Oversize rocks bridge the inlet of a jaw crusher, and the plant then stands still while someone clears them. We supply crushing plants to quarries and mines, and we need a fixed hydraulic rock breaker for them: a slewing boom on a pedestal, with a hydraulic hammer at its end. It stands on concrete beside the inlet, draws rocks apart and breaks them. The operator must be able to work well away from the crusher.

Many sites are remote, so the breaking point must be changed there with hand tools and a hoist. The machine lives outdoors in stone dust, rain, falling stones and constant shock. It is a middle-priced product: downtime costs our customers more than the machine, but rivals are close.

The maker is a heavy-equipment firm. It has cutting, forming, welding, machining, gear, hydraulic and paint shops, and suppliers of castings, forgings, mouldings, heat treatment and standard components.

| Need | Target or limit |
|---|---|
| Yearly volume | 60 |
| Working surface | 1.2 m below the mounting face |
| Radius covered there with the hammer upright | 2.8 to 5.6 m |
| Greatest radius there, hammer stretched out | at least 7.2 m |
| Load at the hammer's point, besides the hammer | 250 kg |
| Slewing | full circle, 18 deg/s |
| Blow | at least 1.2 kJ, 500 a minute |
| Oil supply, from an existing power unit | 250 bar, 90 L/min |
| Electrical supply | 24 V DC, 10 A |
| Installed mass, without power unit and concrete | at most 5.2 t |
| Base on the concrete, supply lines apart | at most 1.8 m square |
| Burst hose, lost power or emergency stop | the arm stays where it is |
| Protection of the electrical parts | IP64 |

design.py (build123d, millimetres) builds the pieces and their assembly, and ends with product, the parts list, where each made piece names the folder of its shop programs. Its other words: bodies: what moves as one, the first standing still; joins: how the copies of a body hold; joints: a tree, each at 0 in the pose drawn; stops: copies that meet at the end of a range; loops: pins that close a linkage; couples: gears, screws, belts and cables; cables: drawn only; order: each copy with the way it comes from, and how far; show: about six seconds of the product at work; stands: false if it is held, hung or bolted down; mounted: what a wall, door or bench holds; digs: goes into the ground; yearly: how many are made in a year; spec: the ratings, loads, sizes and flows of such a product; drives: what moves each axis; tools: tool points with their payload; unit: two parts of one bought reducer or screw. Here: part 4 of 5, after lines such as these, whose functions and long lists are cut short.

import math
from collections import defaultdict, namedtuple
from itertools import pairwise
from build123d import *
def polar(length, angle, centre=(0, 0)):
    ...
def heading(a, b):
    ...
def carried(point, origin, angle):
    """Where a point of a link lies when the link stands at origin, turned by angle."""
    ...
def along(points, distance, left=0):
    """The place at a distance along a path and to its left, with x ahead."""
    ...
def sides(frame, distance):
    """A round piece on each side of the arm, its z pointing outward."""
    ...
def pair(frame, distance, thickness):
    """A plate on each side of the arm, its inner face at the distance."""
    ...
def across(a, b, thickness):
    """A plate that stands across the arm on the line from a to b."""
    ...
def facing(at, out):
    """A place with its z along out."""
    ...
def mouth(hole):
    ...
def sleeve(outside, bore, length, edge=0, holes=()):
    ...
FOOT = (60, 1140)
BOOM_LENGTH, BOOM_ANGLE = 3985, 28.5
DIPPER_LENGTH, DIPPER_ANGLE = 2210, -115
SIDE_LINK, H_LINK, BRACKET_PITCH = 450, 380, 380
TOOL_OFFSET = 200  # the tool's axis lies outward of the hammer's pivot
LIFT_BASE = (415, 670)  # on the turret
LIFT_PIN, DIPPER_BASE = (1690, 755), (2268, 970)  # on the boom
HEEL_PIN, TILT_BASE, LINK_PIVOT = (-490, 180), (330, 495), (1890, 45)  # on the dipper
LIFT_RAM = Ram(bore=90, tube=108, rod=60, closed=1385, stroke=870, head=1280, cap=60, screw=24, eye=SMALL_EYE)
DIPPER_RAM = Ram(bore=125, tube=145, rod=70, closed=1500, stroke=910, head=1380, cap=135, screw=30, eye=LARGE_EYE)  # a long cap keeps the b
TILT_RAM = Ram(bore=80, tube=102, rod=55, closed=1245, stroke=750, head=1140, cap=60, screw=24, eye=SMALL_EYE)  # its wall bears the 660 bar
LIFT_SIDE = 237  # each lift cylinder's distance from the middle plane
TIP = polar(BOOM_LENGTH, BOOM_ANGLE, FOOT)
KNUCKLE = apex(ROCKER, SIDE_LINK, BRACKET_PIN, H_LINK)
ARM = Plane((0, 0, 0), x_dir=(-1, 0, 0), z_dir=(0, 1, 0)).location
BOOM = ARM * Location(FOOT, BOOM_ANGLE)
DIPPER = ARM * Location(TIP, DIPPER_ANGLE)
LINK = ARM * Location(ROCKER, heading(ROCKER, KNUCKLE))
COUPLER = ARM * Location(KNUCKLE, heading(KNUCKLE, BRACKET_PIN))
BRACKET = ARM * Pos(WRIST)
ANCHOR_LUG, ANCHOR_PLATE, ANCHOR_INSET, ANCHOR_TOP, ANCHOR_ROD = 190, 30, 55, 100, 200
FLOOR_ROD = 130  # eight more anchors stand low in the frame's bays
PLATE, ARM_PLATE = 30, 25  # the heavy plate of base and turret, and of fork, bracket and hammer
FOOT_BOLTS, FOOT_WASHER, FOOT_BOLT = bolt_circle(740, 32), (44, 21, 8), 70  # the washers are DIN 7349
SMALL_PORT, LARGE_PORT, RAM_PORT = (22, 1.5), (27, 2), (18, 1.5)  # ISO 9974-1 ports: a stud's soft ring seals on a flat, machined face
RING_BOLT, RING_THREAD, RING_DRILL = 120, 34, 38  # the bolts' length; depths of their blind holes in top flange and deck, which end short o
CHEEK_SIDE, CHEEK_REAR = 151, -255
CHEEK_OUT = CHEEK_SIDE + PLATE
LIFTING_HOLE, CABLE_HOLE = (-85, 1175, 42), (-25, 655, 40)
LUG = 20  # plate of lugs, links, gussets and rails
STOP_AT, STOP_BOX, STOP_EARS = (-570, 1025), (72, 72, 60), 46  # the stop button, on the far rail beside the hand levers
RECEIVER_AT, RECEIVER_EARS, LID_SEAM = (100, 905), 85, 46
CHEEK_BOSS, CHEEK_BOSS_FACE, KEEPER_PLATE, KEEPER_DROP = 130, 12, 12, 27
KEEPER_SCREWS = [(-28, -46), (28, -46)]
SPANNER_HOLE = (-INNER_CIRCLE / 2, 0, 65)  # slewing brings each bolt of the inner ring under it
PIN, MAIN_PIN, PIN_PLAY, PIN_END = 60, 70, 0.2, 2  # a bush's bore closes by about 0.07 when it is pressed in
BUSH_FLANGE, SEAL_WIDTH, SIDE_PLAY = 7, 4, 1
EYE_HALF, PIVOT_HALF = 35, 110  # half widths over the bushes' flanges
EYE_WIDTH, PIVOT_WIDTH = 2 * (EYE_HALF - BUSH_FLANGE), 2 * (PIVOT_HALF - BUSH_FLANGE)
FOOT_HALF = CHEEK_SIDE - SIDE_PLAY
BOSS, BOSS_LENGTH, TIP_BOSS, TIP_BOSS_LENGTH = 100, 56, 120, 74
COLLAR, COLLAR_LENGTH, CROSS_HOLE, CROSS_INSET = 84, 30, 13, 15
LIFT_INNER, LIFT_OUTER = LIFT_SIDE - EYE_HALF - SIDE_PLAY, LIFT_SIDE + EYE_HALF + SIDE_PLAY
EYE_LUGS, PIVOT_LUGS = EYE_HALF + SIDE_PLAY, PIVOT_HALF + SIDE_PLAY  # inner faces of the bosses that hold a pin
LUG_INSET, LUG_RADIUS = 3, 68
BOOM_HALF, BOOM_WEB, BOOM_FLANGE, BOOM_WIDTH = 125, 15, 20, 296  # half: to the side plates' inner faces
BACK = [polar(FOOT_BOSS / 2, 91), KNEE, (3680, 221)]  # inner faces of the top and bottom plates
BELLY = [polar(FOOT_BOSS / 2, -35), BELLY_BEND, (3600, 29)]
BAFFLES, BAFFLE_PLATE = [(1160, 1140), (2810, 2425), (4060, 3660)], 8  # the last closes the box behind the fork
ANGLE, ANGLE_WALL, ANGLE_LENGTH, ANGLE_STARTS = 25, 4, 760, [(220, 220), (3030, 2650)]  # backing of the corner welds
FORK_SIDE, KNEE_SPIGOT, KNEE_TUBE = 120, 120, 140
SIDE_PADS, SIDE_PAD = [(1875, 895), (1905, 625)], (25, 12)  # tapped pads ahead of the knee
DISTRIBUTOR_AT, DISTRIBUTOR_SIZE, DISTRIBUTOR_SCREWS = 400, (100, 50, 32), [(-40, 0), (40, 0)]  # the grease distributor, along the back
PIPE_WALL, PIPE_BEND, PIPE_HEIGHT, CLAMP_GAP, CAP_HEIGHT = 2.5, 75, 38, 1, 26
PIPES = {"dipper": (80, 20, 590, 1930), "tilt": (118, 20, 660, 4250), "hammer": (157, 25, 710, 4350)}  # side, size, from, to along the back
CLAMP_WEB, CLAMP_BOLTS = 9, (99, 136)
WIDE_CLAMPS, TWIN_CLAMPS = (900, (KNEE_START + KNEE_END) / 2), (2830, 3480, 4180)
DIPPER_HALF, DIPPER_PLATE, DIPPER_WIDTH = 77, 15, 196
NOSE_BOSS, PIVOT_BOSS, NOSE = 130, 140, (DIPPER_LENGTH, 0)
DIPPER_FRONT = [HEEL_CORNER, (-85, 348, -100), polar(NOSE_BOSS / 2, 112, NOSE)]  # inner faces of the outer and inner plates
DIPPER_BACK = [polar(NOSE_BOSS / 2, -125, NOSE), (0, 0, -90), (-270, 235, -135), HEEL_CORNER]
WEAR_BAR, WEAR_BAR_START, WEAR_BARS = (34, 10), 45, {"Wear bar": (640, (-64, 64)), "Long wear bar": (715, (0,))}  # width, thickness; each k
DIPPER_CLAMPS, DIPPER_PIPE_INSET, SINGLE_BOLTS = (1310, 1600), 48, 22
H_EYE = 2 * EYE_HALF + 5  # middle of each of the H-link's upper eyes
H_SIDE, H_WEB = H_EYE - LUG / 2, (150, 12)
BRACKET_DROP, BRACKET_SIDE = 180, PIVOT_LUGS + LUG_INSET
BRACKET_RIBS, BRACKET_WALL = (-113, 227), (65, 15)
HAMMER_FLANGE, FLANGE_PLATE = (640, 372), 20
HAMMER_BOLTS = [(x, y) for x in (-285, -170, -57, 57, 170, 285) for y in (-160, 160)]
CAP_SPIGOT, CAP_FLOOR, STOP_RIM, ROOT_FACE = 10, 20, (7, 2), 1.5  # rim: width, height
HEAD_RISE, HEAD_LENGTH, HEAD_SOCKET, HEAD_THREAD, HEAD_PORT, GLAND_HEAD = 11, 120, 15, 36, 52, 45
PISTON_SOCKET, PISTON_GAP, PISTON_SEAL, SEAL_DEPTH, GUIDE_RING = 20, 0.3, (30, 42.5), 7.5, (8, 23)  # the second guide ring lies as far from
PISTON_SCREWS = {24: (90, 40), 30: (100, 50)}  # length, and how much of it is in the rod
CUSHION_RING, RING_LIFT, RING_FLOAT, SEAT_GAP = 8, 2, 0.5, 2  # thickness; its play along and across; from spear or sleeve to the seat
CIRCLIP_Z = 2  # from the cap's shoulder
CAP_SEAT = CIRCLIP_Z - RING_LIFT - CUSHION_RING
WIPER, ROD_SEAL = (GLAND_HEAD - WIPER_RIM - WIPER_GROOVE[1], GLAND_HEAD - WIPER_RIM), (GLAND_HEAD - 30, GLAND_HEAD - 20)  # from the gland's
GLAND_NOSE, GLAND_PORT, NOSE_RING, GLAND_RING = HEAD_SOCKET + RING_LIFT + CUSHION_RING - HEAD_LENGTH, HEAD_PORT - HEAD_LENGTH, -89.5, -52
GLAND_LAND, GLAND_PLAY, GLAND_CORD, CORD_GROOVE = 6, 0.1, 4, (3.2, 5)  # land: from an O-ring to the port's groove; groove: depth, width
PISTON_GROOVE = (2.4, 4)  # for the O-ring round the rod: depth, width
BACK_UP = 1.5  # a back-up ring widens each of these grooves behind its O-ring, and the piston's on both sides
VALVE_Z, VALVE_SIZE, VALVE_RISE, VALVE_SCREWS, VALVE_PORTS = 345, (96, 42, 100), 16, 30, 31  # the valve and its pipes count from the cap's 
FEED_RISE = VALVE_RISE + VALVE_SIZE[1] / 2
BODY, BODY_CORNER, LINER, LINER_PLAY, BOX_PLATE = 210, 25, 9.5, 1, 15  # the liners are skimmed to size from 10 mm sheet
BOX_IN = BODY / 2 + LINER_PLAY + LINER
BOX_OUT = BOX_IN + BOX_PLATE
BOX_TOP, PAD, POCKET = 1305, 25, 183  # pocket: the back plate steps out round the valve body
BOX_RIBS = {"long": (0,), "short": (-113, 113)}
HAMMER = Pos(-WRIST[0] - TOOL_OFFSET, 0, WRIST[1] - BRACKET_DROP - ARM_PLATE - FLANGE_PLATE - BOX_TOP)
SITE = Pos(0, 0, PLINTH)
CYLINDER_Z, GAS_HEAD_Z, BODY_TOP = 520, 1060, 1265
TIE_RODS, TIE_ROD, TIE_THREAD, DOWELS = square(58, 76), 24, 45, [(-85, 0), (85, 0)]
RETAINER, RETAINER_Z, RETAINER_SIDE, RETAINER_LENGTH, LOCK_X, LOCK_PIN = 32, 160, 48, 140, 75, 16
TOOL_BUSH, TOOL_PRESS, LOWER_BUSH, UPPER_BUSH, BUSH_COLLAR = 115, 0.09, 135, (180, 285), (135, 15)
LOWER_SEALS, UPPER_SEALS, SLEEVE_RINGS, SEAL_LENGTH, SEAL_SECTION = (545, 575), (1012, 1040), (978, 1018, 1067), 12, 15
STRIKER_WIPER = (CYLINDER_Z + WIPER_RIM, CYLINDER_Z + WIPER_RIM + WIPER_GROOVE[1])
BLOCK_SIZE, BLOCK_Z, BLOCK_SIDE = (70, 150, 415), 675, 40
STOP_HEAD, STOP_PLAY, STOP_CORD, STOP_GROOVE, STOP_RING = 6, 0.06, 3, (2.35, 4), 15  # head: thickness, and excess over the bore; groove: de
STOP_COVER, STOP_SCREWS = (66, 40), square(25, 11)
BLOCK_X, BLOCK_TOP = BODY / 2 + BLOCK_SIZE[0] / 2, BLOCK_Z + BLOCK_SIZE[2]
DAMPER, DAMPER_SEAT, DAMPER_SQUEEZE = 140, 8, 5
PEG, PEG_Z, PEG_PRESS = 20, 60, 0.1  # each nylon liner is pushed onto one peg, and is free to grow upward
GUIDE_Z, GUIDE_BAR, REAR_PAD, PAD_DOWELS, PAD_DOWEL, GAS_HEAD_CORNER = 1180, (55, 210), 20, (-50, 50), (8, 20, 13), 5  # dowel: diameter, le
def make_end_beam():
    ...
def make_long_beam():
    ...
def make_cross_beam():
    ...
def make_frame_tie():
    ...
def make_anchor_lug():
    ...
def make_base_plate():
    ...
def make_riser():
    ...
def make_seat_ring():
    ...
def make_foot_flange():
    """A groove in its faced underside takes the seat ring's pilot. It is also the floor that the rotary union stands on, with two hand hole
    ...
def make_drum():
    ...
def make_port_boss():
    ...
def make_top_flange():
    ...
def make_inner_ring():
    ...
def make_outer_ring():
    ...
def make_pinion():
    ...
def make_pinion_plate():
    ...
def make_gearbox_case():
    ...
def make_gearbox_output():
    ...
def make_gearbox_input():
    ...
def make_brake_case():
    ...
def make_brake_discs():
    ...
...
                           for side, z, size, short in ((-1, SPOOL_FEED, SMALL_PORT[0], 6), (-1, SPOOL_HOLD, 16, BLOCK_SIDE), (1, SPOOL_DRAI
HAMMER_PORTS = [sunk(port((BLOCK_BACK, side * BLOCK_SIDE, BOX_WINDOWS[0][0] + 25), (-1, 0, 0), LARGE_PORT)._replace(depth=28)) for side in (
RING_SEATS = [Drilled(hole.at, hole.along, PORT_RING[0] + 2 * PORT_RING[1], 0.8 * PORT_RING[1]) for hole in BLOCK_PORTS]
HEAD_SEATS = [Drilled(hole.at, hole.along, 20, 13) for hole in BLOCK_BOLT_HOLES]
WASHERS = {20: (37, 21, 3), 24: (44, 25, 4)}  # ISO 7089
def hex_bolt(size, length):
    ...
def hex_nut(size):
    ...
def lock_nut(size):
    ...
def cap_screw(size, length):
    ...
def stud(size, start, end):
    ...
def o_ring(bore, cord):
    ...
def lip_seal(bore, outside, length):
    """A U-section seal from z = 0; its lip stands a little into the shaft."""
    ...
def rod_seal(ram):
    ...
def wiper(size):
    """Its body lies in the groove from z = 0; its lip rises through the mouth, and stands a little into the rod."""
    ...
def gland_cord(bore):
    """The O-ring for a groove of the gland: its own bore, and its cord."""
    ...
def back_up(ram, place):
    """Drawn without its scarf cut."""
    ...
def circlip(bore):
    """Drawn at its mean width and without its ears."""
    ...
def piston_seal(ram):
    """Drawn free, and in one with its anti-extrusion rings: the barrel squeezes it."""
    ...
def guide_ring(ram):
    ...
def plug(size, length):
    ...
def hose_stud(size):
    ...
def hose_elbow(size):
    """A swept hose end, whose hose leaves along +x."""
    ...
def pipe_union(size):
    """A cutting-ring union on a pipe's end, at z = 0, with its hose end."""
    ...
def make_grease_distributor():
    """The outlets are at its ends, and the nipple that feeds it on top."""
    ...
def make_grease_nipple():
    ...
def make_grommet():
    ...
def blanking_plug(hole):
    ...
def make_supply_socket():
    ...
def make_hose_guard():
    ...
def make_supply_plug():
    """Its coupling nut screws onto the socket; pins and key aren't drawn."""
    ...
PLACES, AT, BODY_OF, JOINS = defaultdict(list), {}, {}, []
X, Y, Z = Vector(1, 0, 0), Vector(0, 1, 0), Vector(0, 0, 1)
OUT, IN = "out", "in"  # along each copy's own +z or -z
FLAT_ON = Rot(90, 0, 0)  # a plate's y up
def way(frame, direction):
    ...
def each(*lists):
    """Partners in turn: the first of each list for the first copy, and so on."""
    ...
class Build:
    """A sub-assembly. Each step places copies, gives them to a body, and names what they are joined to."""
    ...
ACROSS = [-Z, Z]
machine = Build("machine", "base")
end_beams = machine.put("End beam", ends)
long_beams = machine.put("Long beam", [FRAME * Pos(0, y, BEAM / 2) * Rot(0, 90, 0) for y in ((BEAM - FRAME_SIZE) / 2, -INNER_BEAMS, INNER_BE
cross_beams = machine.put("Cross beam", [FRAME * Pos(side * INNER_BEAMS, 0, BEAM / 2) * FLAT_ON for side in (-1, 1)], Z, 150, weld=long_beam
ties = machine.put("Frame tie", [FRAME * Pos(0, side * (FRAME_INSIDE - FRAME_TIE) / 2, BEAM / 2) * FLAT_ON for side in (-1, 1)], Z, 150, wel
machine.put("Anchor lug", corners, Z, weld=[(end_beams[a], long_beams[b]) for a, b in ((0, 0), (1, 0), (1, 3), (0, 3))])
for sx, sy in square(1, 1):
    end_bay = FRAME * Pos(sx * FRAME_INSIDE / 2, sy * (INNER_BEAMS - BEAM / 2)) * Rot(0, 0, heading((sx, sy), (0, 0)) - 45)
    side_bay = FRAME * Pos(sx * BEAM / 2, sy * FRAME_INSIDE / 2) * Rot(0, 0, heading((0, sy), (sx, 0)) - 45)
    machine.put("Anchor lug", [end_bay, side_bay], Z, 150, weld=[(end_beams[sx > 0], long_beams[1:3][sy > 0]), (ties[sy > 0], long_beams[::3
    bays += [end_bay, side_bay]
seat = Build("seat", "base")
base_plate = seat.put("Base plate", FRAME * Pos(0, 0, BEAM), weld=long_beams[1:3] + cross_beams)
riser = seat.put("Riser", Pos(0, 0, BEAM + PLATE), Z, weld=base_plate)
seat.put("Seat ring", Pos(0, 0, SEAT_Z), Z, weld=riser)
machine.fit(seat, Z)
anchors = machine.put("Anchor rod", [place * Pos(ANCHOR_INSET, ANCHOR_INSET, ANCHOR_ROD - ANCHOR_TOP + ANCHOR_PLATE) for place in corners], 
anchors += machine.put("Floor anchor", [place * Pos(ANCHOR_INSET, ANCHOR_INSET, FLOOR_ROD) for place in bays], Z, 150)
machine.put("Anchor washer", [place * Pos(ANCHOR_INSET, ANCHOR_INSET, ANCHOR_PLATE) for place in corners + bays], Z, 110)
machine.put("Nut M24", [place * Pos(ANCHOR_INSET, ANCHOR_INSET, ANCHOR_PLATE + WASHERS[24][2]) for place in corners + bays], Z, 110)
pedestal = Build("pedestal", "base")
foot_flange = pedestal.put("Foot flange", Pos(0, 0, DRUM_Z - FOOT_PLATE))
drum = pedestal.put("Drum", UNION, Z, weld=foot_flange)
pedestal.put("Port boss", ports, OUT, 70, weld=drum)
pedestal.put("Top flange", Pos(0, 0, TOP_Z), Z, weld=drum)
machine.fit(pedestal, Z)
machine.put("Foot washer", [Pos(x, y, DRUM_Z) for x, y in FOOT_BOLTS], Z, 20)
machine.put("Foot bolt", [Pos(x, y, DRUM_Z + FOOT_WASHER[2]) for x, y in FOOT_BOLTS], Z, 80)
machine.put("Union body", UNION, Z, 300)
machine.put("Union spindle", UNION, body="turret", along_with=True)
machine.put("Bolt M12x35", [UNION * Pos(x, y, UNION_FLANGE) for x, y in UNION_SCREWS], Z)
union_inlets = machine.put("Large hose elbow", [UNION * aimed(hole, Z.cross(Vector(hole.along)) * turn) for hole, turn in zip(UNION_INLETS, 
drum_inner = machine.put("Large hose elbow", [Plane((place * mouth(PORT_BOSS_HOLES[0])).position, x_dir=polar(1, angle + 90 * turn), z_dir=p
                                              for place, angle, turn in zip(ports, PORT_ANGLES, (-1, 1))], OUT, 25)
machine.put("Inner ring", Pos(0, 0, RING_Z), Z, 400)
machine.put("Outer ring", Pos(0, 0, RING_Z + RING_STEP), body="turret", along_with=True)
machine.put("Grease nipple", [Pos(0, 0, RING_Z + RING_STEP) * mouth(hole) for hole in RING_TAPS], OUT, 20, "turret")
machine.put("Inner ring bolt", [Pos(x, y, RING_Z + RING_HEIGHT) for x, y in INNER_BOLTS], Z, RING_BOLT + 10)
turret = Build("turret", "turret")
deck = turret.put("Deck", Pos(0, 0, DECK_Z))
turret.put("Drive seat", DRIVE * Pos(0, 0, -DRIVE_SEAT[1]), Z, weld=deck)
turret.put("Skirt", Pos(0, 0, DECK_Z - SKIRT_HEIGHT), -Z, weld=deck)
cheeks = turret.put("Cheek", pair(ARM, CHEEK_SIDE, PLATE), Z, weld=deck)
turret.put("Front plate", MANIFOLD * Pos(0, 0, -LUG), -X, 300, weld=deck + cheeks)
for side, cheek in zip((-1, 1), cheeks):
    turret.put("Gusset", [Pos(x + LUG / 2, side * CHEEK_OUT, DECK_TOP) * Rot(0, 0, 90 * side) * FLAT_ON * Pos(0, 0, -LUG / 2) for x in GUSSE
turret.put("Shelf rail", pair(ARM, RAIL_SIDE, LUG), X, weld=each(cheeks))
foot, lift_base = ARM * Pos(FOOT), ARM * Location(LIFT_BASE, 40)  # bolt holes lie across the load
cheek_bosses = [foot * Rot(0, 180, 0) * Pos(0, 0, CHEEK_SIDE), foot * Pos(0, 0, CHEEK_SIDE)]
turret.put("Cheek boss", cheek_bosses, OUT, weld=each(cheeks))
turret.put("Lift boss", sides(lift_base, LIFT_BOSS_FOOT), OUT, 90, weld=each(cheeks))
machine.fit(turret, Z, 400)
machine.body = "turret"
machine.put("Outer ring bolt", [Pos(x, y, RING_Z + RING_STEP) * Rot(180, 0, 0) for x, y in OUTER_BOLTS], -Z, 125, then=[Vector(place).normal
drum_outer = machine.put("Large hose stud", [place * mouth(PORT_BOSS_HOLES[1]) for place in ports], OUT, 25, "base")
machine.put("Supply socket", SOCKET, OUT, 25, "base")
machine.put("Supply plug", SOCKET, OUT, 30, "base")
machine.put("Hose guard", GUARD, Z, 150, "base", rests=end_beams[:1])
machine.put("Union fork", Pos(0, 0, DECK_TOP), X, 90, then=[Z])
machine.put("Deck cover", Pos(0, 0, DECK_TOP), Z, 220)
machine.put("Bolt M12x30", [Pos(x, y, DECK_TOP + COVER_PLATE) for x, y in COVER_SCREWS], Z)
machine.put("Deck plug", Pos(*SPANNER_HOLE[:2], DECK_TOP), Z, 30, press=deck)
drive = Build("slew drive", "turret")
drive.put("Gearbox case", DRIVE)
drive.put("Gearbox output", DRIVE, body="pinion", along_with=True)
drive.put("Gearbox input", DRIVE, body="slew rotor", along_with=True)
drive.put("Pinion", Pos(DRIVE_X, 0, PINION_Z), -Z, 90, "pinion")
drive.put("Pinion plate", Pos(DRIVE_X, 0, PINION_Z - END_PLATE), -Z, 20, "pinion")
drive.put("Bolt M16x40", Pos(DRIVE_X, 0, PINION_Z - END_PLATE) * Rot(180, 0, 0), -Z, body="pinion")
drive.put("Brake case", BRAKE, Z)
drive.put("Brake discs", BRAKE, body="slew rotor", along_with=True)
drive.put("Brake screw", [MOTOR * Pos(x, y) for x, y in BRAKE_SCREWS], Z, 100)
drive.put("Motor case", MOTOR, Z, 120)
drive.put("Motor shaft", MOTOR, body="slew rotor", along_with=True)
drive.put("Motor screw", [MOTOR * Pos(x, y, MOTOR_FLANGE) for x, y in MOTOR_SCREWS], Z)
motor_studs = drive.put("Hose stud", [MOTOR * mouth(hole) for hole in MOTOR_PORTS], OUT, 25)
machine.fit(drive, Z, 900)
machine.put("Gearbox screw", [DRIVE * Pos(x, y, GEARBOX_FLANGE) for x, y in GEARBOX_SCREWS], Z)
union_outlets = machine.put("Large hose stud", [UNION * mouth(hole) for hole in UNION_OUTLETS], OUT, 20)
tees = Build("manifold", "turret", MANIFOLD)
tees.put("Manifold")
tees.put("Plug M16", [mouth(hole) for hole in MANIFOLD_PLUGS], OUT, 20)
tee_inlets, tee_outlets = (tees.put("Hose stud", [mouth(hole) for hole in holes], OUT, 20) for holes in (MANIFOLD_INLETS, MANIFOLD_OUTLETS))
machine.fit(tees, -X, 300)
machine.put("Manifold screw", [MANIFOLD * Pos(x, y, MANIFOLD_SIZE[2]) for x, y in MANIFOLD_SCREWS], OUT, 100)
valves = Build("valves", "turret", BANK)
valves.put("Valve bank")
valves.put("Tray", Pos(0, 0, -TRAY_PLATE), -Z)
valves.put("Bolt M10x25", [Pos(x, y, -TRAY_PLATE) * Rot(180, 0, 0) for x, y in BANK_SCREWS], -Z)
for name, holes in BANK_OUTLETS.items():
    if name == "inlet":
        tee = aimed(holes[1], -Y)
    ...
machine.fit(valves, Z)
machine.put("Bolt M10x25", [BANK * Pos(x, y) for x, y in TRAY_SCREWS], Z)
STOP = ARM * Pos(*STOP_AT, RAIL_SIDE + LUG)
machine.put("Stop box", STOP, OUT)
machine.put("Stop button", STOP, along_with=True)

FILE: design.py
machine.put("Screw M6x16", [STOP * Pos(side * STOP_EARS, 0, 4) for side in (-1, 1)], OUT, 80)
RECEIVER, PLAQUE = (ARM * Pos(RECEIVER_AT) * Rot(0, turn, 0) * Pos(0, 0, CHEEK_OUT) for turn in (180, 0))
RECEIVER_PLUG = RECEIVER * Pos(0, -77.5, 40) * FLAT_ON
machine.put("Receiver", RECEIVER, OUT)
machine.put("Receiver plug", RECEIVER_PLUG, along_with=True)
machine.put("Grommet", ARM * Pos(CABLE_HOLE[:2]) * Rot(0, 180, 0) * Pos(0, 0, CHEEK_SIDE), OUT, 45)
machine.put("Name plate", PLAQUE, OUT)
machine.put("Screw M8x16", [place * Pos(side * RECEIVER_EARS, 0, z) for place, z in ((RECEIVER, 4), (PLAQUE, 2)) for side in (-1, 1)], OUT, 30)

# Boom: each side is welded up flat; the box is built on its belly and closed by its back
boom = Build("boom", "boom", BOOM)
belly = boom.put("Boom belly")
webs = defaultdict(list)

for k, name in enumerate(("left boom side", "right boom side")):
    web, last = Build(name, "boom", BOOM), []
    for piece in ("Boom foot side", "Boom rear side", "Boom knee side", "Boom front side", "Boom fork"):
        places = pair(Pos(), FORK_SIDE, ARM_PLATE) if piece == "Boom fork" else pair(Pos(), BOOM_HALF, BOOM_WEB)
        last = web.put(piece, places[k], ACROSS[k], weld=belly + last)
        webs[piece] += last
    boom.fit(web, ACROSS[k], 60)
foot_sides, rear_sides, knee_sides, front_sides, forks = webs.values()
for starts, plates in zip(ANGLE_STARTS, (rear_sides, front_sides)):
    for line, start, legs in zip((BACK, BELLY), starts, ((Z, -Y), (Y, -Z))):
        places = [along(line, start) * Plane((0, 0, side * BOOM_HALF), x_dir=leg, z_dir=X).location for side, leg in zip((-1, 1), legs)]
        boom.put("Backing angle", places, ACROSS[::-1], 40, weld=each(plates))
boom.put("Knee tube", Pos(*LIFT_PIN, -BOOM_HALF), Y, 400, weld=knee_sides)
for piece, distances, plates in zip(("Rear baffle", "Front baffle", "Boom end plate"), BAFFLES, (knee_sides, knee_sides, forks)):
    top, bottom = seam(distances)
    boom.put(piece, across(top, bottom, BAFFLE_PLATE), Vector(top) - Vector(bottom), 400, weld=plates)
foot_boss = boom.put("Foot boss", Pos(0, 0, BUSH_FLANGE - FOOT_HALF), Vector(polar(1, 208)), 120, weld=foot_sides + belly)
back = boom.put("Boom back", Pos(), Y, 100, weld=[*foot_boss, *(name for plates in webs.values() for name in plates)])
knee = Location(LIFT_PIN, 40)
boom.put("Knee boss", sides(knee, BOOM_HALF + BOOM_WEB), OUT, weld=each(knee_sides))
boom.put("Side pad", [place for at in SIDE_PADS for place in sides(Pos(at), BOOM_HALF + BOOM_WEB)], OUT, weld=each(knee_sides * 2))
tip = Location((BOOM_LENGTH, 0), -35)
boom.put("Tip boss", sides(tip, PIVOT_LUGS), OUT, 90, weld=each(forks))
dipper_base = Location(DIPPER_BASE, 35)
lugs = boom.put("Boom lug", pair(Pos(), EYE_LUGS + LUG_INSET, LUG), Y, weld=back)
boom.lug_bosses(dipper_base, EYE_LUGS, lugs)
clamp_places = {"wide": [on_back(distance, PIPE_HEIGHT) * Rot(0, 90, 0) * Pos(0, 0, -LUG / 2) for distance in WIDE_CLAMPS],
                "twin": [on_back(distance, PIPE_HEIGHT) * Rot(0, -90 * side, 0) * Pos(CLAMP_BOLTS[1], 0, -LUG / 2) for distance in TWIN_CLAMPS for side in (-1, 1)],
                "single": [along(DIPPER_FRONT, distance, -DIPPER_PIPE_INSET) * Plane((0, 0, side * (DIPPER_HALF + DIPPER_PLATE + PIPE_HEIGHT)), x_dir=Y * side, z_dir=X).location * Pos(0, 0, -LUG / 2)
                           for distance in DIPPER_CLAMPS for side in (-1, 1)]}
boom.put("Wide clamp", clamp_places["wide"], Y, weld=back)
boom.put("Twin clamp", clamp_places["twin"], Y, weld=each(back * 4 + forks))
boom.bushes("Main bush", Pos(), FOOT_HALF, foot_boss)
foot_nipples = boom.put("Grease nipple", [Pos(0, 0, BUSH_FLANGE - FOOT_HALF) * mouth(hole) for hole in FOOT_NIPPLES], OUT, 20)
boom.put("Grease distributor", DISTRIBUTOR, OUT)
boom.put("Clamp bolt", [DISTRIBUTOR * Pos(x, y, DISTRIBUTOR_SIZE[2]) for x, y in DISTRIBUTOR_SCREWS], OUT)


def lay_pipes(build, piece, corners, size, places, side):
    """Pipes with a union on each end; gives the unions at their first and their last ends."""
    pipes = build.put(piece, places, side)
    ends = [facing(end, Vector(end) - Vector(inner)) for end, inner in (corners[:2], corners[:-3:-1])]
    return [build.put(f"Pipe union {size}", [place * end for place in places], OUT, 30, crimp=each(pipes)) for end in ends]


def close_clamps(build, kind):
    places = clamp_places[kind]
    build.put(f"{kind.capitalize()} cap", places, [Vector(way(place, Y)) for place in places])
    build.put("Clamp bolt", [place * mouth(hole) for place in places for hole in clamp_holes(kind, True)], OUT)


boom_unions = {name: lay_pipes(boom, f"Boom {name} pipe", boom_pipe(name), size, [Pos(0, 0, -side), Pos(0, 0, side)], Y) for name, (side, size, *_) in PIPES.items()}
close_clamps(boom, "wide")
close_clamps(boom, "twin")
machine.fit(boom, Vector(way(BOOM, (0.8, 0.6, 0))), 400)
machine.pin("foot", foot, "turret")
keepers = [place * Pos(0, 0, PLATE + CHEEK_BOSS_FACE) for place in cheek_bosses]
machine.put("Keeper", keepers, -Z, 20)
machine.put("Bolt M12x30", [place * Pos(x, y, KEEPER_PLATE) for place in keepers for x, y in KEEPER_SCREWS], OUT)

# Cylinders: kind, sizes, base pin, rod pin, distance from the middle plane, and the bodies that the two pins sit in
Mount = namedtuple("Mount", "kind ram base end side on pushes")
MOUNTS = {"left lift": Mount("Lift", LIFT_RAM, LIFT_BASE, carried(LIFT_PIN, FOOT, BOOM_ANGLE), -LIFT_SIDE, "turret", "boom"),
          "right lift": Mount("Lift", LIFT_RAM, LIFT_BASE, carried(LIFT_PIN, FOOT, BOOM_ANGLE), LIFT_SIDE, "turret", "boom"),
          "dipper": Mount("Dipper", DIPPER_RAM, carried(DIPPER_BASE, FOOT, BOOM_ANGLE), carried(HEEL_PIN, TIP, DIPPER_ANGLE), 0, "boom", "dipper"),
          "tilt": Mount("Tilt", TILT_RAM, carried(TILT_BASE, TIP, DIPPER_ANGLE), KNUCKLE, 0, "dipper", "side links")}
RAM_PARTS, FLOATING = {}, {}  # a floating cushion ring: its barrel, its range, itself, its seat and what it lifts against


def ram_frame(mount):
    """z along the cylinder from its base pin, y toward its valve."""
    return ARM * Location(mount.base, heading(mount.base, mount.end)) * Pos(0, 0, mount.side) * Rot(0, 90, 0)


def extension(mount):
    return math.dist(mount.base, mount.end) - mount.ram.closed


def build_cylinder(name):
    mount = MOUNTS[name]
    kind, ram, frame, eye_turn = mount.kind, mount.ram, ram_frame(mount), Rot(0, -90, 0)
    cap_foot, shoulder, greased = Pos(0, 0, ram.eye.neck), Pos(0, 0, barrel_z(ram)), mouth(eye_nipple(ram.eye))
    cap_lift, head_lift = (0, RING_LIFT) if mount.end[1] > mount.base[1] else (RING_LIFT, 0)  # with no oil flowing, the upper cushion ring sinks off its seat

    def sized(piece):
        """Lift and tilt cylinders share these pieces."""
        return f"Dipper {piece.lower()}" if kind == "Dipper" else piece

    shell = Build(f"{name} cylinder", f"{name} barrel", frame)
    tube = shell.put(f"{kind} barrel", shoulder)
    collar = cap_foot * Pos(0, 0, VALVE_Z - LUG / 2)
    shell.put(f"{kind} band", collar, -Z, VALVE_Z, clamp=tube)
    shell.put(f"{kind} head", Pos(0, 0, head_z(ram)), Z, weld=tube)
    base_cap = shell.put(f"{kind} cap", cap_foot, -Z, weld=tube)
    shell.bushes("Eye bush", eye_turn, EYE_HALF, shell.put(sized("Base eye"), eye_turn, -Z, weld=base_cap))
    shell.put("Grease nipple", eye_turn * greased, OUT, 20)
    shell.put("Band screw", collar * mouth(band_screw(ram)[0]), OUT, 40)
    cap_cushion = shell.put(sized("Cap ring"), shoulder * Pos(0, 0, CAP_SEAT + cap_lift), Z, ram.head, f"{name} cap ring")
    clip = shell.put(f"Circlip {cap_recess(ram)}", shoulder * Pos(0, 0, CIRCLIP_Z), in_place="opened")  # a tube pushes it home through a tapered sleeve

    nut = Build(f"{name} gland", shell.body, frame * Pos(0, 0, ram.head - GLAND_HEAD))
    nose = nut.put(f"{kind} gland")
    for place, z in (("gland", GLAND_RING), ("nose", NOSE_RING)):
        nut.put(f"{kind} {place} back-up", Pos(0, 0, z + CORD_GROOVE[1] / 2), in_place="opened")
        nut.put(f"{kind} {place} ring", Pos(0, 0, z), in_place="opened")
    nut.put(f"{kind} rod seal", Pos(0, 0, ROD_SEAL[1]) * Rot(180, 0, 0), in_place="opened")
    nut.put(f"{kind} wiper", Pos(0, 0, WIPER[0]), in_place="opened")
    cushion = nut.put(f"{kind} cushion ring", Pos(0, 0, GLAND_NOSE - head_lift) * Rot(180, 0, 0), -Z, 20, f"{name} head ring")
    for end, lift, parts in (("cap", cap_lift, cap_cushion + base_cap + clip), ("head", head_lift, cushion + nose + tube)):
        FLOATING[f"{name} {end} ring"] = (shell.body, (-lift, RING_LIFT - lift), *parts)

    plunger = Build(f"{name} piston", f"{name} rod", frame * shoulder * Pos(0, 0, CAP_SPIGOT + extension(mount)))
    slug = plunger.put(f"{kind} piston")
    cord = Pos(0, 0, rod_z(ram) + PISTON_SOCKET / 2)
    plunger.put(f"{kind} piston back-up", [cord * Pos(0, 0, z) for z in (-PISTON_GROOVE[1] / 2 - BACK_UP, PISTON_GROOVE[1] / 2)], in_place="opened")
    plunger.put(f"{kind} piston ring", cord, in_place="opened")
    plunger.put(f"{kind} piston seal", Pos(0, 0, PISTON_SEAL[0]), in_place="opened")
    plunger.put(f"{kind} guide ring", [Pos(0, 0, start) for start, _ in guide_rings(ram)], in_place="opened")

    stem = Build(f"{name} rod", plunger.body, plunger.frame)
    bar = stem.put(f"{kind} rod", Pos(0, 0, rod_z(ram)))
    eye_place = Pos(0, 0, rod_z(ram) + rod_length(ram) + ram.eye.neck) * Rot(0, 90, 0)
    stem.bushes("Eye bush", eye_place, EYE_HALF, stem.put(sized("Rod eye"), eye_place, Z, weld=bar))
    nipple = stem.put("Grease nipple", eye_place * greased, OUT, 20)
    stem.fit(nut, -Z, ram.head)
    stem.fit(plunger, -Z, 80)
    stem.put(sized("Piston screw"), Pos(0, 0, screw_seat(ram)) * Rot(180, 0, 0), -Z, 220)
    shell.fit(stem, Z, ram.head)

    feed = Build(f"{name} valve", shell.body, frame)
    line = cap_foot * Pos(0, ram.tube / 2 + FEED_RISE)
    valve = feed.put("Holding valve", line * Pos(0, 0, VALVE_Z))
    for pipe, fitting, start, z, hole, side in (("Base feed", "Cap banjo", FEED_STARTS[0], ram.eye.neck, cap_port(ram), -Z), (f"{kind} feed", "Head banjo", FEED_STARTS[1], head_z(ram), head_port(ram), Z)):
        tubing = feed.put(pipe, line * Pos(0, 0, start), side, 30, crimp=valve)
        feed.put(fitting, Pos(0, 0, z) * Plane(hole.at, x_dir=X * side.Z, z_dir=Y).location, side, 30, crimp=tubing)
    studs = feed.put("Hose stud", [line * Pos(0, 0, VALVE_Z) * mouth(hole) for hole in VALVE_INLETS], OUT, 20)
    shell.fit(feed, Y)
    shell.put("Valve screw", [line * facing((side * VALVE_SCREWS, VALVE_SIZE[1] / 2, VALVE_Z), Y) for side in (-1, 1)], OUT, 70)
    RAM_PARTS[name] = {"barrel": tube[0], "rod": bar[0], "piston": slug[0], "cap": base_cap[0], "cushion": cushion[0], "studs": studs, "nipple": nipple[0]}
    return shell


lift_pins = [("lift", lift_base, "turret"), ("knee", BOOM * knee, "boom")]
for kind, frame, body in lift_pins:
    machine.pin(kind, frame, body)
    machine.lock_bolts(frame, kind, body)
machine.fit(build_cylinder("left lift"), -Y)
machine.fit(build_cylinder("right lift"), Y)
for kind, frame, body in lift_pins:
    machine.put("Pin collar", sides(frame, LIFT_OUTER), OUT, body=body)
    machine.cross_bolts("Collar bolt", frame, kind, COLLAR, body, (-1, 1))

# Dipper
dipper = Build("dipper", "dipper", DIPPER)
front = dipper.put("Dipper front")
flanks = dipper.put("Dipper side", pair(Pos(), DIPPER_HALF, DIPPER_PLATE), ACROSS, weld=front)
noses = dipper.put("Dipper nose side", pair(Pos(), DIPPER_HALF, DIPPER_PLATE), ACROSS, weld=each(front * 2, flanks))
top, bottom = dipper_baffle()
dipper.put("Dipper baffle", across(top, bottom, BAFFLE_PLATE), Vector(bottom) - Vector(top), 500, weld=flanks)
nose_boss = dipper.put("Nose boss", Pos(*NOSE, -PIVOT_WIDTH / 2), X, 100, weld=noses + front)
inner = dipper.put("Dipper back", Pos(), Vector(-0.6, -0.8), 100, weld=flanks + noses + nose_boss + front)  # the open corner at the heel is welded through, from side to side
pivot_boss = dipper.put("Pivot boss", Pos(0, 0, -PIVOT_WIDTH / 2), Z, 220, weld=flanks)
rocker_boss = dipper.put("Link boss", Pos(*LINK_PIVOT, -PIVOT_WIDTH / 2), Z, 220, weld=noses)
heel, tilt_base = Location(HEEL_PIN, 20), Location(TILT_BASE, 80)
dipper.lug_bosses(heel, EYE_LUGS, dipper.put("Heel lug", pair(Pos(), EYE_LUGS + LUG_INSET, LUG), -X, weld=inner))
dipper.lug_bosses(tilt_base, EYE_LUGS, dipper.put("Tilt lug", pair(Pos(), EYE_LUGS + LUG_INSET, LUG), Y, weld=front))
for piece, (length, lanes) in WEAR_BARS.items():
    dipper.put(piece, [along(DIPPER_BACK, WEAR_BAR_START + length / 2, DIPPER_PLATE) * Pos(0, 0, lane) * Rot(-90, 0, 0) for lane in lanes], OUT, weld=inner)
dipper.put("Single clamp", clamp_places["single"], ACROSS * 2, weld=each(flanks * 2))
dipper.bushes("Main bush", Pos(), PIVOT_HALF, pivot_boss)
dipper.bushes("Pivot bush", Pos(LINK_PIVOT), PIVOT_HALF, rocker_boss)
dipper.bushes("Pivot bush", Pos(NOSE), PIVOT_HALF, nose_boss)
dipper_unions = lay_pipes(dipper, "Dipper pipe", dipper_pipe(), PIPES["hammer"][1], [Pos(0, 0, side * (DIPPER_HALF + DIPPER_PLATE + PIPE_HEIGHT)) for side in (-1, 1)], ACROSS)
close_clamps(dipper, "single")
machine.fit(dipper, -X, 500)
tip_nipples = machine.pin("tip", BOOM * tip, "boom")
machine.cross_bolts("Tip bolt", BOOM * tip, "tip", TIP_BOSS, "boom")
machine.fit(build_cylinder("dipper"), Z, 300)
for frame, body in ((BOOM * dipper_base, "boom"), (DIPPER * heel, "dipper")):
    machine.pin("eye", frame, body)
    machine.cross_bolts("Cross bolt", frame, "eye", BOSS, body)

# Tilt cylinder and links
machine.fit(build_cylinder("tilt"), Vector(way(DIPPER, Y)), 300)
machine.pin("eye", DIPPER * tilt_base, "dipper")
machine.cross_bolts("Cross bolt", DIPPER * tilt_base, "eye", BOSS, "dipper")
coupler = Build("H-link", "H-link", COUPLER)
lower_boss = coupler.put("Link boss", Pos(H_LINK, 0, -PIVOT_WIDTH / 2))
bars = coupler.put("H-link bar", pair(Pos(), H_SIDE, LUG), -X, weld=lower_boss)
coupler.put("H-link web", Pos(H_LINK / 2 + 20, 0) * FLAT_ON * Pos(0, 0, -H_WEB[1] / 2), Y, weld=bars)
eyes = coupler.put("Link eye", [Pos(0, 0, side * H_EYE - EYE_WIDTH / 2) for side in (-1, 1)], -X, weld=each(bars))
coupler.bushes("Pivot bush", Pos(H_LINK, 0), PIVOT_HALF, lower_boss)
for side, boss in zip((-1, 1), eyes):
    coupler.bushes("Eye bush", Pos(0, 0, side * H_EYE), EYE_HALF, [boss])
machine.fit(coupler, Vector(way(COUPLER, X)), 150)
link_pins = [LINK, LINK * Pos(SIDE_LINK, 0)]
for frame in link_pins:
    machine.pin("link", frame, "side links")
for k, name in enumerate(("left link", "right link")):
    link = Build(name, "side links")
    bar = link.put("Side link", pair(LINK, PIVOT_LUGS + LUG_INSET, LUG)[k])
    link.put("Lug boss", [sides(frame, PIVOT_LUGS)[k] for frame in link_pins], OUT, weld=bar)
    machine.fit(link, Y * (2 * k - 1), 100)
for frame in link_pins:
    machine.cross_bolts("Cross bolt", frame, "link", BOSS, "side links", (-1, 1))

# Hammer: box, percussion mechanism and bracket
SIDE_ON = Plane((0, 0, 0), x_dir=X, z_dir=-Y).location  # x toward the turret, y up
END_ON = Plane((0, 0, 0), x_dir=Y, z_dir=X).location  # x across, y up
hammer = Build("hammer", "hammer", HAMMER)
sole = hammer.put("Box sole", Pos(0, 0, -PAD - ARM_PLATE))
walls = hammer.put("Box side", pair(SIDE_ON, BOX_IN, BOX_PLATE), Z, weld=sole)
guides = [Plane((BOX_IN, side * (BOX_IN - PLATE), GUIDE_Z), x_dir=X, z_dir=Y * side).location for side in (1, -1)]
guide_bars = hammer.put("Guide bar", guides, IN, weld=each(walls))
box_front = hammer.put("Box front", END_ON * Pos(0, 0, -BOX_OUT), -X, weld=sole + walls)
box_back = hammer.put("Box back", SIDE_ON, X, 100, weld=sole + walls)
box_flange = hammer.put("Box flange", Pos(0, 0, BOX_TOP), Z, weld=walls + box_front + box_back)
for kind, places in BOX_RIBS.items():
    for side, wall in zip((1, -1), walls):
        hammer.put(f"{kind.capitalize()} rib", [Plane((x, side * BOX_OUT, BOX_TOP), x_dir=Y * side, z_dir=X * -side).location * Pos(0, 0, -6) for x in places], Y * side, weld=[wall, *box_flange])
hammer.put("Step rib", SIDE_ON * Pos(0, 0, -6), X, weld=box_back)
hammer.put("Sole rib", [Pos(BOX_OUT, side * (BOX_IN - 22), -PAD) * SIDE_ON * Pos(0, 0, -6) for side in (-1, 1)], X, weld=sole + box_back)
pegs = hammer.put("Liner peg", [facing(out * BOX_OUT + Z * PEG_Z, -out) for out in (Y, -Y, -X, X)], IN, 30, weld=each(walls + box_front + box_back))
for peg, (piece, wall, turn) in zip(pegs, (("Side liner", SIDE_ON, 0), ("Side liner", SIDE_ON, 180), ("Front liner", END_ON, 0), ("Back liner", END_ON, 180))):
    hammer.put(piece, Rot(0, 0, turn) * wall * Pos(0, 0, -BOX_IN), OUT, 10, then=[Z], aside=BOX_TOP + 100, press=[peg])
for place, bar, side in zip(guides, guide_bars, (1, -1)):
    dowels = hammer.put("Pad dowel", [place * mouth(hole) * Pos(0, 0, -PAD_DOWEL[2]) for hole in GUIDE_HOLES], OUT, 20, press=[bar])
    hammer.put("Rear pad", Pos(BOX_IN, side * PAD_SIDE, GUIDE_Z) * Rot(0, 0, 180) * END_ON, OUT, 20, then=[Z], aside=300, press=dowels)
hammer.put("Bottom pad", Pos(0, 0, -PAD), Z, BOX_TOP + 100)

cell = Build("percussion cell", "hammer", HAMMER)
front_head = cell.put("Front head")
cell.put("Upper tool bush", Pos(), -Z, UPPER_BUSH[1] + 10, press=front_head)
cell.put("Lower tool bush", Pos(), -Z, LOWER_BUSH + 10, press=front_head)
cell.put("Grease nipple", [mouth(hole) for hole in PASTE_WAYS], OUT, 30)
cell.put("Breather", mouth(BREATHER) * Pos(0, 0, -2), OUT, 20)
cell.put("Dowel", [Pos(x, y, CYLINDER_Z - 20) for x, y in DOWELS], Z, press=front_head)
cell.put("Hammer cylinder", Pos(), Z)
cell.put("Lower striker seal", [Pos(0, 0, z) for z in LOWER_SEALS], in_place="opened")
cell.put("Striker wiper", Pos(0, 0, STRIKER_WIPER[1]) * Rot(180, 0, 0), in_place="opened")
cell.put("Striker", Pos(), Z, 800, "striker")
guide = Build("seal sleeve", "hammer", HAMMER)
guide.put("Seal sleeve")
guide.put("Sleeve ring", [Pos(0, 0, z) for z in SLEEVE_RINGS], in_place="opened")
guide.put("Upper striker seal", [Pos(0, 0, UPPER_SEALS[0] + SEAL_LENGTH) * Rot(180, 0, 0), Pos(0, 0, UPPER_SEALS[1])], in_place="opened")
cell.fit(guide, Z)
cell.put("Gas head", Pos(), Z)
cell.put("Tie rod", [Pos(x, y, CYLINDER_Z - TIE_THREAD) for x, y in TIE_RODS], Z, TIE_LENGTH)
cell.put("Tie washer", [Pos(x, y, BODY_TOP) for x, y in TIE_RODS], Z)
cell.put("Nut M24", [Pos(x, y, BODY_TOP + WASHERS[24][2]) for x, y in TIE_RODS], Z)
cell.put("Gas valve", mouth(GAS_PORT), OUT, 20)
control = Build("control valve", "hammer", HAMMER)
control.put("Valve body")
control.put("Spool", Pos(BLOCK_X, 0), -Z, BLOCK_SIZE[2], "spool")
for name, (_, end) in SPOOL_BORES.items():
    stop = Build(f"{name} spool stop", "hammer", HAMMER * end)
    stop.put(f"{name.capitalize()} spool stop")
    stop.put(f"{name.capitalize()} stop ring", Pos(0, 0, -STOP_RING), in_place="opened")
    control.fit(stop, way(end, Z), 120)
    control.put("Stop cover", end, OUT, 20)
    control.put("Stop screw", [end * Pos(x, y, LUG) for x, y in STOP_SCREWS], OUT, 40)
control.put("Plug M22", [mouth(hole) for hole in (*LONG_PLUGS, FEED_PLUG)], OUT, 20)
control.put("Plug M16", [mouth(hole) for hole in CROSS_PLUGS], OUT, 20)
control.put("Accumulator", mouth(ACCUMULATOR_PORT), OUT, 20)
control.put("Port ring", [mouth(hole) * Pos(0, 0, -0.75) for hole in RING_SEATS], OUT, 10)
cell.fit(control, X)
cell.put("Valve body screw", [mouth(hole) * Pos(0, 0, -hole.depth) for hole in HEAD_SEATS], OUT, 100)
hammer.fit(cell, Z, BOX_TOP + 100)
hammer.put("Top damper", Pos(0, 0, BODY_TOP - DAMPER_SEAT), Z, 100)
hammer.put("Tool", Pos(), -Z, 400, "tool")
hammer.put("Retainer", [Pos(RETAINER_END, side * RETAINER_SIDE, RETAINER_Z) * Rot(0, 90, 0) for side in (-1, 1)], X, 250)
hammer.put("Lock pin", Pos(LOCK_X, 100, RETAINER_Z) * FLAT_ON, -Y, 260, press=front_head)
for x, z, size in SIDE_OPENINGS[:2]:
    hammer.put(f"Box plug {size}", sides(SIDE_ON * Pos(x, z), BOX_OUT), OUT, 25, press=each(walls))
hammer_studs = hammer.put("Large hose stud", [mouth(hole) for hole in HAMMER_PORTS], OUT)

bracket = Build("bracket", "hammer", BRACKET)
floor = Pos(TOOL_OFFSET, -BRACKET_DROP) * Rot(-90, 0, 0)
bracket_base = bracket.put("Bracket base", floor * Pos(0, 0, -ARM_PLATE))
ears = bracket.put("Bracket side", pair(Pos(), BRACKET_SIDE, LUG), Y, weld=bracket_base)
bracket.put("Bracket wall", [across((x, -BRACKET_DROP), (x, BRACKET_WALL[0] - BRACKET_DROP), BRACKET_WALL[1]) for x in (-45, BRACKET_PITCH + 45)], Y, weld=bracket_base + ears)
for side, ear in zip((-1, 1), ears):
    ribs = [Plane((TOOL_OFFSET + x, -BRACKET_DROP, side * (BRACKET_SIDE + LUG)), x_dir=Z * side, z_dir=X * -side).location * Pos(0, 0, -6) for x in BRACKET_RIBS]
    bracket.put("Bracket rib", ribs, Z * side, weld=[ear, *bracket_base])
bracket_pins = [Rot(0, 0, 70), Location((BRACKET_PITCH, 0), -70)]
for frame in bracket_pins:
    bracket.lug_bosses(frame, PIVOT_LUGS, ears, "Bracket boss")
hammer.fit(bracket, Z)
hammer.put("Hammer bolt", [Pos(x, y, BOX_TOP + FLANGE_PLATE + ARM_PLATE) for x, y in HAMMER_BOLTS], Z, 80, then=[Y * math.copysign(1, y) for _, y in HAMMER_BOLTS])
hammer.put("Hammer washer", [Pos(x, y, BOX_TOP) * Rot(180, 0, 0) for x, y in HAMMER_BOLTS], -Z, 35)
hammer.put("Nut M20", [Pos(x, y, BOX_TOP - WASHERS[20][2]) * Rot(180, 0, 0) for x, y in HAMMER_BOLTS], -Z, 35)
machine.fit(hammer, -Z, 300)
for frame in bracket_pins:
    machine.pin("link", BRACKET * frame, "hammer")
    machine.cross_bolts("Cross bolt", BRACKET * frame, "link", BOSS, "hammer", (-1, 1))

def copies(piece, shape):
    return [SITE * place * shape for place in PLACES[piece]]


if __name__ == "__main__":
    assembly = Compound(children=[
        *copies("End beam", make_end_beam()),  # End beam
        *copies("Long beam", make_long_beam()),  # Long beam
        *copies("Cross beam", make_cross_beam()),  # Cross beam
        *copies("Frame tie", make_frame_tie()),  # Frame tie
        *copies("Anchor lug", make_anchor_lug()),  # Anchor lug
        *copies("Base plate", make_base_plate()),  # Base plate
        *copies("Riser", make_riser()),  # Riser
        *copies("Seat ring", make_seat_ring()),  # Seat ring
        *copies("Anchor rod", stud(24, -ANCHOR_ROD, 0)),  # Anchor rod
        *copies("Floor anchor", stud(24, -FLOOR_ROD, 0)),  # Floor anchor
        *copies("Anchor washer", sleeve(*WASHERS[24])),  # Anchor washer
        *copies("Nut M24", hex_nut(24)),  # Nut M24
        *copies("Foot flange", make_foot_flange()),  # Foot flange
        *copies("Drum", make_drum()),  # Drum
        *copies("Port boss", make_port_boss()),  # Port boss
        *copies("Top flange", make_top_flange()),  # Top flange
        *copies("Foot washer", sleeve(*FOOT_WASHER)),  # Foot washer
        *copies("Foot bolt", hex_bolt(20, FOOT_BOLT)),  # Foot bolt
        *copies("Union body", make_union_body()),  # Union body
        *copies("Union spindle", make_union_spindle()),  # Union spindle
        *copies("Bolt M12x35", hex_bolt(12, 35)),  # Bolt M12x35
        *copies("Large hose stud", hose_stud(LARGE_PORT[0])),  # Large hose stud
        *copies("Large hose elbow", hose_elbow(LARGE_PORT[0])),  # Large hose elbow
        *copies("Inner ring", make_inner_ring()),  # Inner ring
        *copies("Outer ring", make_outer_ring()),  # Outer ring
        *copies("Grease nipple", make_grease_nipple()),  # Grease nipple
        *copies("Inner ring bolt", hex_bolt(20, RING_BOLT)),  # Inner ring bolt
        *copies("Deck", make_deck()),  # Deck
        *copies("Drive seat", make_drive_seat()),  # Drive seat
        *copies("Skirt", make_skirt()),  # Skirt
        *copies("Cheek", make_cheek()),  # Cheek
        *copies("Front plate", make_front_plate()),  # Front plate
        *copies("Gusset", make_gusset()),  # Gusset
        *copies("Shelf rail", make_shelf_rail()),  # Shelf rail
        *copies("Cheek boss", make_cheek_boss()),  # Cheek boss
        *copies("Lift boss", make_lift_boss()),  # Lift boss
        *copies("Outer ring bolt", hex_bolt(20, RING_BOLT)),  # Outer ring bolt
        *copies("Supply socket", make_supply_socket()),  # Supply socket
        *copies("Supply plug", make_supply_plug()),  # Supply plug
        *copies("Hose guard", make_hose_guard()),  # Hose guard
        *copies("Deck cover", make_deck_cover()),  # Deck cover
        *copies("Union fork", make_union_fork()),  # Union fork
        *copies("Bolt M12x30", hex_bolt(12, 30)),  # Bolt M12x30
        *copies("Deck plug", blanking_plug(SPANNER_HOLE[2])),  # Deck plug
        *copies("Gearbox case", make_gearbox_case()),  # Gearbox case
        *copies("Gearbox output", make_gearbox_output()),  # Gearbox output
        *copies("Gearbox input", make_gearbox_input()),  # Gearbox input
        *copies("Pinion", make_pinion()),  # Pinion
        *copies("Pinion plate", make_pinion_plate()),  # Pinion plate
        *copies("Bolt M16x40", hex_bolt(16, 40)),  # Bolt M16x40
        *copies("Brake case", make_brake_case()),  # Brake case
        *copies("Brake discs", make_brake_discs()),  # Brake discs
        *copies("Brake screw", cap_screw(10, 90)),  # Brake screw
        *copies("Motor case", make_motor_case()),  # Motor case
        *copies("Motor shaft", make_motor_shaft()),  # Motor shaft
        *copies("Motor screw", cap_screw(12, 30)),  # Motor screw
        *copies("Hose stud", hose_stud(SMALL_PORT[0])),  # Hose stud
        *copies("Hose elbow", hose_elbow(SMALL_PORT[0])),  # Hose elbow
        *copies("Gearbox screw", hex_bolt(16, 50)),  # Gearbox screw
        *copies("Manifold", make_manifold()),  # Manifold
        *copies("Plug M16", plug(16, 12)),  # Plug M16
        *copies("Manifold screw", cap_screw(10, 90)),  # Manifold screw
        *copies("Valve bank", make_valve_bank()),  # Valve bank
        *copies("Return tee", make_return_tee()),  # Return tee
        *copies("Tray", make_tray()),  # Tray
        *copies("Bolt M10x25", hex_bolt(10, 25)),  # Bolt M10x25
        *copies("Stop box", make_stop_box()),  # Stop box
        *copies("Stop button", make_stop_button()),  # Stop button
        *copies("Screw M6x16", cap_screw(6, 16)),  # Screw M6x16
        *copies("Receiver", make_receiver()),  # Receiver
        *copies("Receiver plug", make_receiver_plug()),  # Receiver plug
        *copies("Grommet", make_grommet()),  # Grommet
        *copies("Name plate", make_name_plate()),  # Name plate
        *copies("Screw M8x16", cap_screw(8, 16)),  # Screw M8x16
        *copies("Boom belly", make_boom_belly()),  # Boom belly
        *copies("Boom foot side", make_boom_foot_side()),  # Boom foot side
        *copies("Boom rear side", make_boom_rear_side()),  # Boom rear side
        *copies("Boom knee side", make_boom_knee_side()),  # Boom knee side
        *copies("Boom front side", make_boom_front_side()),  # Boom front side
        *copies("Boom fork", make_boom_fork()),  # Boom fork
        *copies("Backing angle", make_backing_angle()),  # Backing angle
        *copies("Knee tube", make_knee_tube()),  # Knee tube
        *copies("Rear baffle", make_rear_baffle()),  # Rear baffle
        *copies("Front baffle", make_front_baffle()),  # Front baffle
        *copies("Boom end plate", make_boom_end_plate()),  # Boom end plate
        *copies("Foot boss", make_foot_boss()),  # Foot boss
        *copies("Boom back", make_boom_back()),  # Boom back
        *copies("Knee boss", make_knee_boss()),  # Knee boss
        *copies("Side pad", make_side_pad()),  # Side pad
        *copies("Tip boss", make_tip_boss()),  # Tip boss
        *copies("Boom lug", make_boom_lug()),  # Boom lug
        *copies("Lug boss", make_lug_boss()),  # Lug boss
        *copies("Wide clamp", make_wide_clamp()),  # Wide clamp
        *copies("Twin clamp", make_twin_clamp()),  # Twin clamp
        *copies("Main bush", make_main_bush()),  # Main bush
        *copies("Main dust seal", lip_seal(MAIN_PIN, MAIN_PIN + 2 * SEAL_WIDTH, SEAL_WIDTH)),  # Main dust seal
        *copies("Grease distributor", make_grease_distributor()),  # Grease distributor
        *copies("Boom dipper pipe", make_boom_dipper_pipe()),  # Boom dipper pipe
        *copies("Pipe union 20", pipe_union(20)),  # Pipe union 20
        *copies("Boom tilt pipe", make_boom_tilt_pipe()),  # Boom tilt pipe
        *copies("Boom hammer pipe", make_boom_hammer_pipe()),  # Boom hammer pipe
        *copies("Pipe union 25", pipe_union(25)),  # Pipe union 25
        *copies("Wide cap", make_wide_cap()),  # Wide cap
        *copies("Clamp bolt", hex_bolt(8, 45)),  # Clamp bolt
        *copies("Twin cap", make_twin_cap()),  # Twin cap
        *copies("Foot pin", make_foot_pin()),  # Foot pin
        *copies("Keeper", make_keeper()),  # Keeper
        *copies("Lift pin", make_lift_pin()),  # Lift pin
        *copies("Knee pin", make_knee_pin()),  # Knee pin
        *copies("Lift barrel", make_lift_barrel()),  # Lift barrel
        *copies("Lift band", make_lift_band()),  # Lift band
        *copies("Band screw", cap_screw(8, 30)),  # Band screw
        *copies("Lift head", make_lift_head()),  # Lift head
        *copies("Lift cap", make_lift_cap()),  # Lift cap
        *copies("Cap ring", make_cap_ring()),  # Cap ring
        *copies("Circlip 70", circlip(cap_recess(LIFT_RAM))),  # Circlip 70
        *copies("Base eye", make_base_eye()),  # Base eye
        *copies("Eye bush", make_eye_bush()),  # Eye bush
        *copies("Dust seal", lip_seal(PIN, PIN + 2 * SEAL_WIDTH, SEAL_WIDTH)),  # Dust seal
        *copies("Lift gland", make_lift_gland()),  # Lift gland
        *copies("Lift gland ring", o_ring(*gland_cord(head_bores(LIFT_RAM)[1]))),  # Lift gland ring
        *copies("Lift gland back-up", back_up(LIFT_RAM, "gland")),  # Lift gland back-up
        *copies("Lift nose ring", o_ring(*gland_cord(head_bores(LIFT_RAM)[0]))),  # Lift nose ring
        *copies("Lift nose back-up", back_up(LIFT_RAM, "nose")),  # Lift nose back-up
        *copies("Lift cushion ring", make_lift_cushion_ring()),  # Lift cushion ring
        *copies("Lift rod seal", rod_seal(LIFT_RAM)),  # Lift rod seal
        *copies("Lift wiper", wiper(LIFT_RAM.rod)),  # Lift wiper
        *copies("Lift piston", make_lift_piston()),  # Lift piston
        *copies("Lift piston ring", o_ring(LIFT_RAM.rod - 1, 3)),  # Lift piston ring
        *copies("Lift piston back-up", back_up(LIFT_RAM, "piston")),  # Lift piston back-up
        *copies("Lift piston seal", piston_seal(LIFT_RAM)),  # Lift piston seal
        *copies("Lift guide ring", guide_ring(LIFT_RAM)),  # Lift guide ring
        *copies("Lift rod", make_lift_rod()),  # Lift rod
        *copies("Piston screw", cap_screw(24, PISTON_SCREWS[24][0])),  # Piston screw
        *copies("Rod eye", make_rod_eye()),  # Rod eye
        *copies("Holding valve", make_holding_valve()),  # Holding valve
        *copies("Base feed", make_base_feed()),  # Base feed
        *copies("Cap banjo", make_cap_banjo()),  # Cap banjo
        *copies("Lift feed", make_lift_feed()),  # Lift feed
        *copies("Head banjo", make_head_banjo()),  # Head banjo
        *copies("Valve screw", cap_screw(8, 55)),  # Valve screw
        *copies("Pin collar", make_pin_collar()),  # Pin collar
        *copies("Collar bolt", hex_bolt(12, 100)),  # Collar bolt
        *copies("Cross nut", lock_nut(12)),  # Cross nut
        *copies("Dipper front", make_dipper_front()),  # Dipper front
        *copies("Dipper side", make_dipper_side()),  # Dipper side
        *copies("Dipper nose side", make_dipper_nose_side()),  # Dipper nose side
        *copies("Dipper baffle", make_dipper_baffle()),  # Dipper baffle
        *copies("Nose boss", make_nose_boss()),  # Nose boss
        *copies("Dipper back", make_dipper_back()),  # Dipper back
        *copies("Pivot boss", make_pivot_boss()),  # Pivot boss
        *copies("Link boss", make_link_boss()),  # Link boss
        *copies("Heel lug", make_heel_lug()),  # Heel lug
        *copies("Tilt lug", make_tilt_lug()),  # Tilt lug
        *copies("Wear bar", make_wear_bar()),  # Wear bar
        *copies("Long wear bar", make_long_wear_bar()),  # Long wear bar
        *copies("Single clamp", make_single_clamp()),  # Single clamp
        *copies("Pivot bush", make_pivot_bush()),  # Pivot bush
        *copies("Dipper pipe", make_dipper_pipe()),  # Dipper pipe
        *copies("Single cap", make_single_cap()),  # Single cap
        *copies("Tip pin", make_tip_pin()),  # Tip pin
        *copies("Tip bolt", hex_bolt(12, 140)),  # Tip bolt
        *copies("Dipper barrel", make_dipper_barrel()),  # Dipper barrel
        *copies("Dipper band", make_dipper_band()),  # Dipper band
        *copies("Dipper head", make_dipper_head()),  # Dipper head
        *copies("Dipper cap", make_dipper_cap()),  # Dipper cap
        *copies("Dipper cap ring", make_dipper_cap_ring()),  # Dipper cap ring
        *copies("Circlip 82", circlip(cap_recess(DIPPER_RAM))),  # Circlip 82
        *copies("Dipper base eye", make_dipper_base_eye()),  # Dipper base eye
        *copies("Dipper rod eye", make_dipper_rod_eye()),  # Dipper rod eye
        *copies("Dipper gland", make_dipper_gland()),  # Dipper gland
        *copies("Dipper gland ring", o_ring(*gland_cord(head_bores(DIPPER_RAM)[1]))),  # Dipper gland ring
        *copies("Dipper gland back-up", back_up(DIPPER_RAM, "gland")),  # Dipper gland back-up
        *copies("Dipper nose ring", o_ring(*gland_cord(head_bores(DIPPER_RAM)[0]))),  # Dipper nose ring
        *copies("Dipper nose back-up", back_up(DIPPER_RAM, "nose")),  # Dipper nose back-up
        *copies("Dipper cushion ring", make_dipper_cushion_ring()),  # Dipper cushion ring
        *copies("Dipper rod seal", rod_seal(DIPPER_RAM)),  # Dipper rod seal
        *copies("Dipper wiper", wiper(DIPPER_RAM.rod)),  # Dipper wiper
        *copies("Dipper piston", make_dipper_piston()),  # Dipper piston
        *copies("Dipper piston ring", o_ring(DIPPER_RAM.rod - 1, 3)),  # Dipper piston ring
        *copies("Dipper piston back-up", back_up(DIPPER_RAM, "piston")),  # Dipper piston back-up
        *copies("Dipper piston seal", piston_seal(DIPPER_RAM)),  # Dipper piston seal
        *copies("Dipper guide ring", guide_ring(DIPPER_RAM)),  # Dipper guide ring
        *copies("Dipper rod", make_dipper_rod()),  # Dipper rod
        *copies("Dipper piston screw", cap_screw(30, PISTON_SCREWS[30][0])),  # Dipper piston screw
        *copies("Dipper feed", make_dipper_feed()),  # Dipper feed
        *copies("Eye pin", make_eye_pin()),  # Eye pin
        *copies("Cross bolt", hex_bolt(12, 120)),  # Cross bolt
        *copies("Tilt barrel", make_tilt_barrel()),  # Tilt barrel
        *copies("Tilt band", make_tilt_band()),  # Tilt band
        *copies("Tilt head", make_tilt_head()),  # Tilt head
        *copies("Tilt cap", make_tilt_cap()),  # Tilt cap
        *copies("Tilt gland", make_tilt_gland()),  # Tilt gland
        *copies("Tilt gland ring", o_ring(*gland_cord(head_bores(TILT_RAM)[1]))),  # Tilt gland ring
        *copies("Tilt gland back-up", back_up(TILT_RAM, "gland")),  # Tilt gland back-up
        *copies("Tilt nose ring", o_ring(*gland_cord(head_bores(TILT_RAM)[0]))),  # Tilt nose ring
        *copies("Tilt nose back-up", back_up(TILT_RAM, "nose")),  # Tilt nose back-up
        *copies("Tilt cushion ring", make_tilt_cushion_ring()),  # Tilt cushion ring
        *copies("Tilt rod seal", rod_seal(TILT_RAM)),  # Tilt rod seal
        *copies("Tilt wiper", wiper(TILT_RAM.rod)),  # Tilt wiper
        *copies("Tilt piston", make_tilt_piston()),  # Tilt piston
        *copies("Tilt piston ring", o_ring(TILT_RAM.rod - 1, 3)),  # Tilt piston ring
        *copies("Tilt piston back-up", back_up(TILT_RAM, "piston")),  # Tilt piston back-up
        *copies("Tilt piston seal", piston_seal(TILT_RAM)),  # Tilt piston seal
        *copies("Tilt guide ring", guide_ring(TILT_RAM)),  # Tilt guide ring
        *copies("Tilt rod", make_tilt_rod()),  # Tilt rod
        *copies("Tilt feed", make_tilt_feed()),  # Tilt feed

        *copies("H-link bar", make_h_link_bar()),  # H-link bar
        *copies("H-link web", make_h_link_web()),  # H-link web
        *copies("Link eye", make_link_eye()),  # Link eye
        *copies("Link pin", make_link_pin()),  # Link pin
        *copies("Side link", make_side_link()),  # Side link
        *copies("Box sole", make_box_sole()),  # Box sole
        *copies("Box side", make_box_side()),  # Box side
        *copies("Box front", make_box_front()),  # Box front
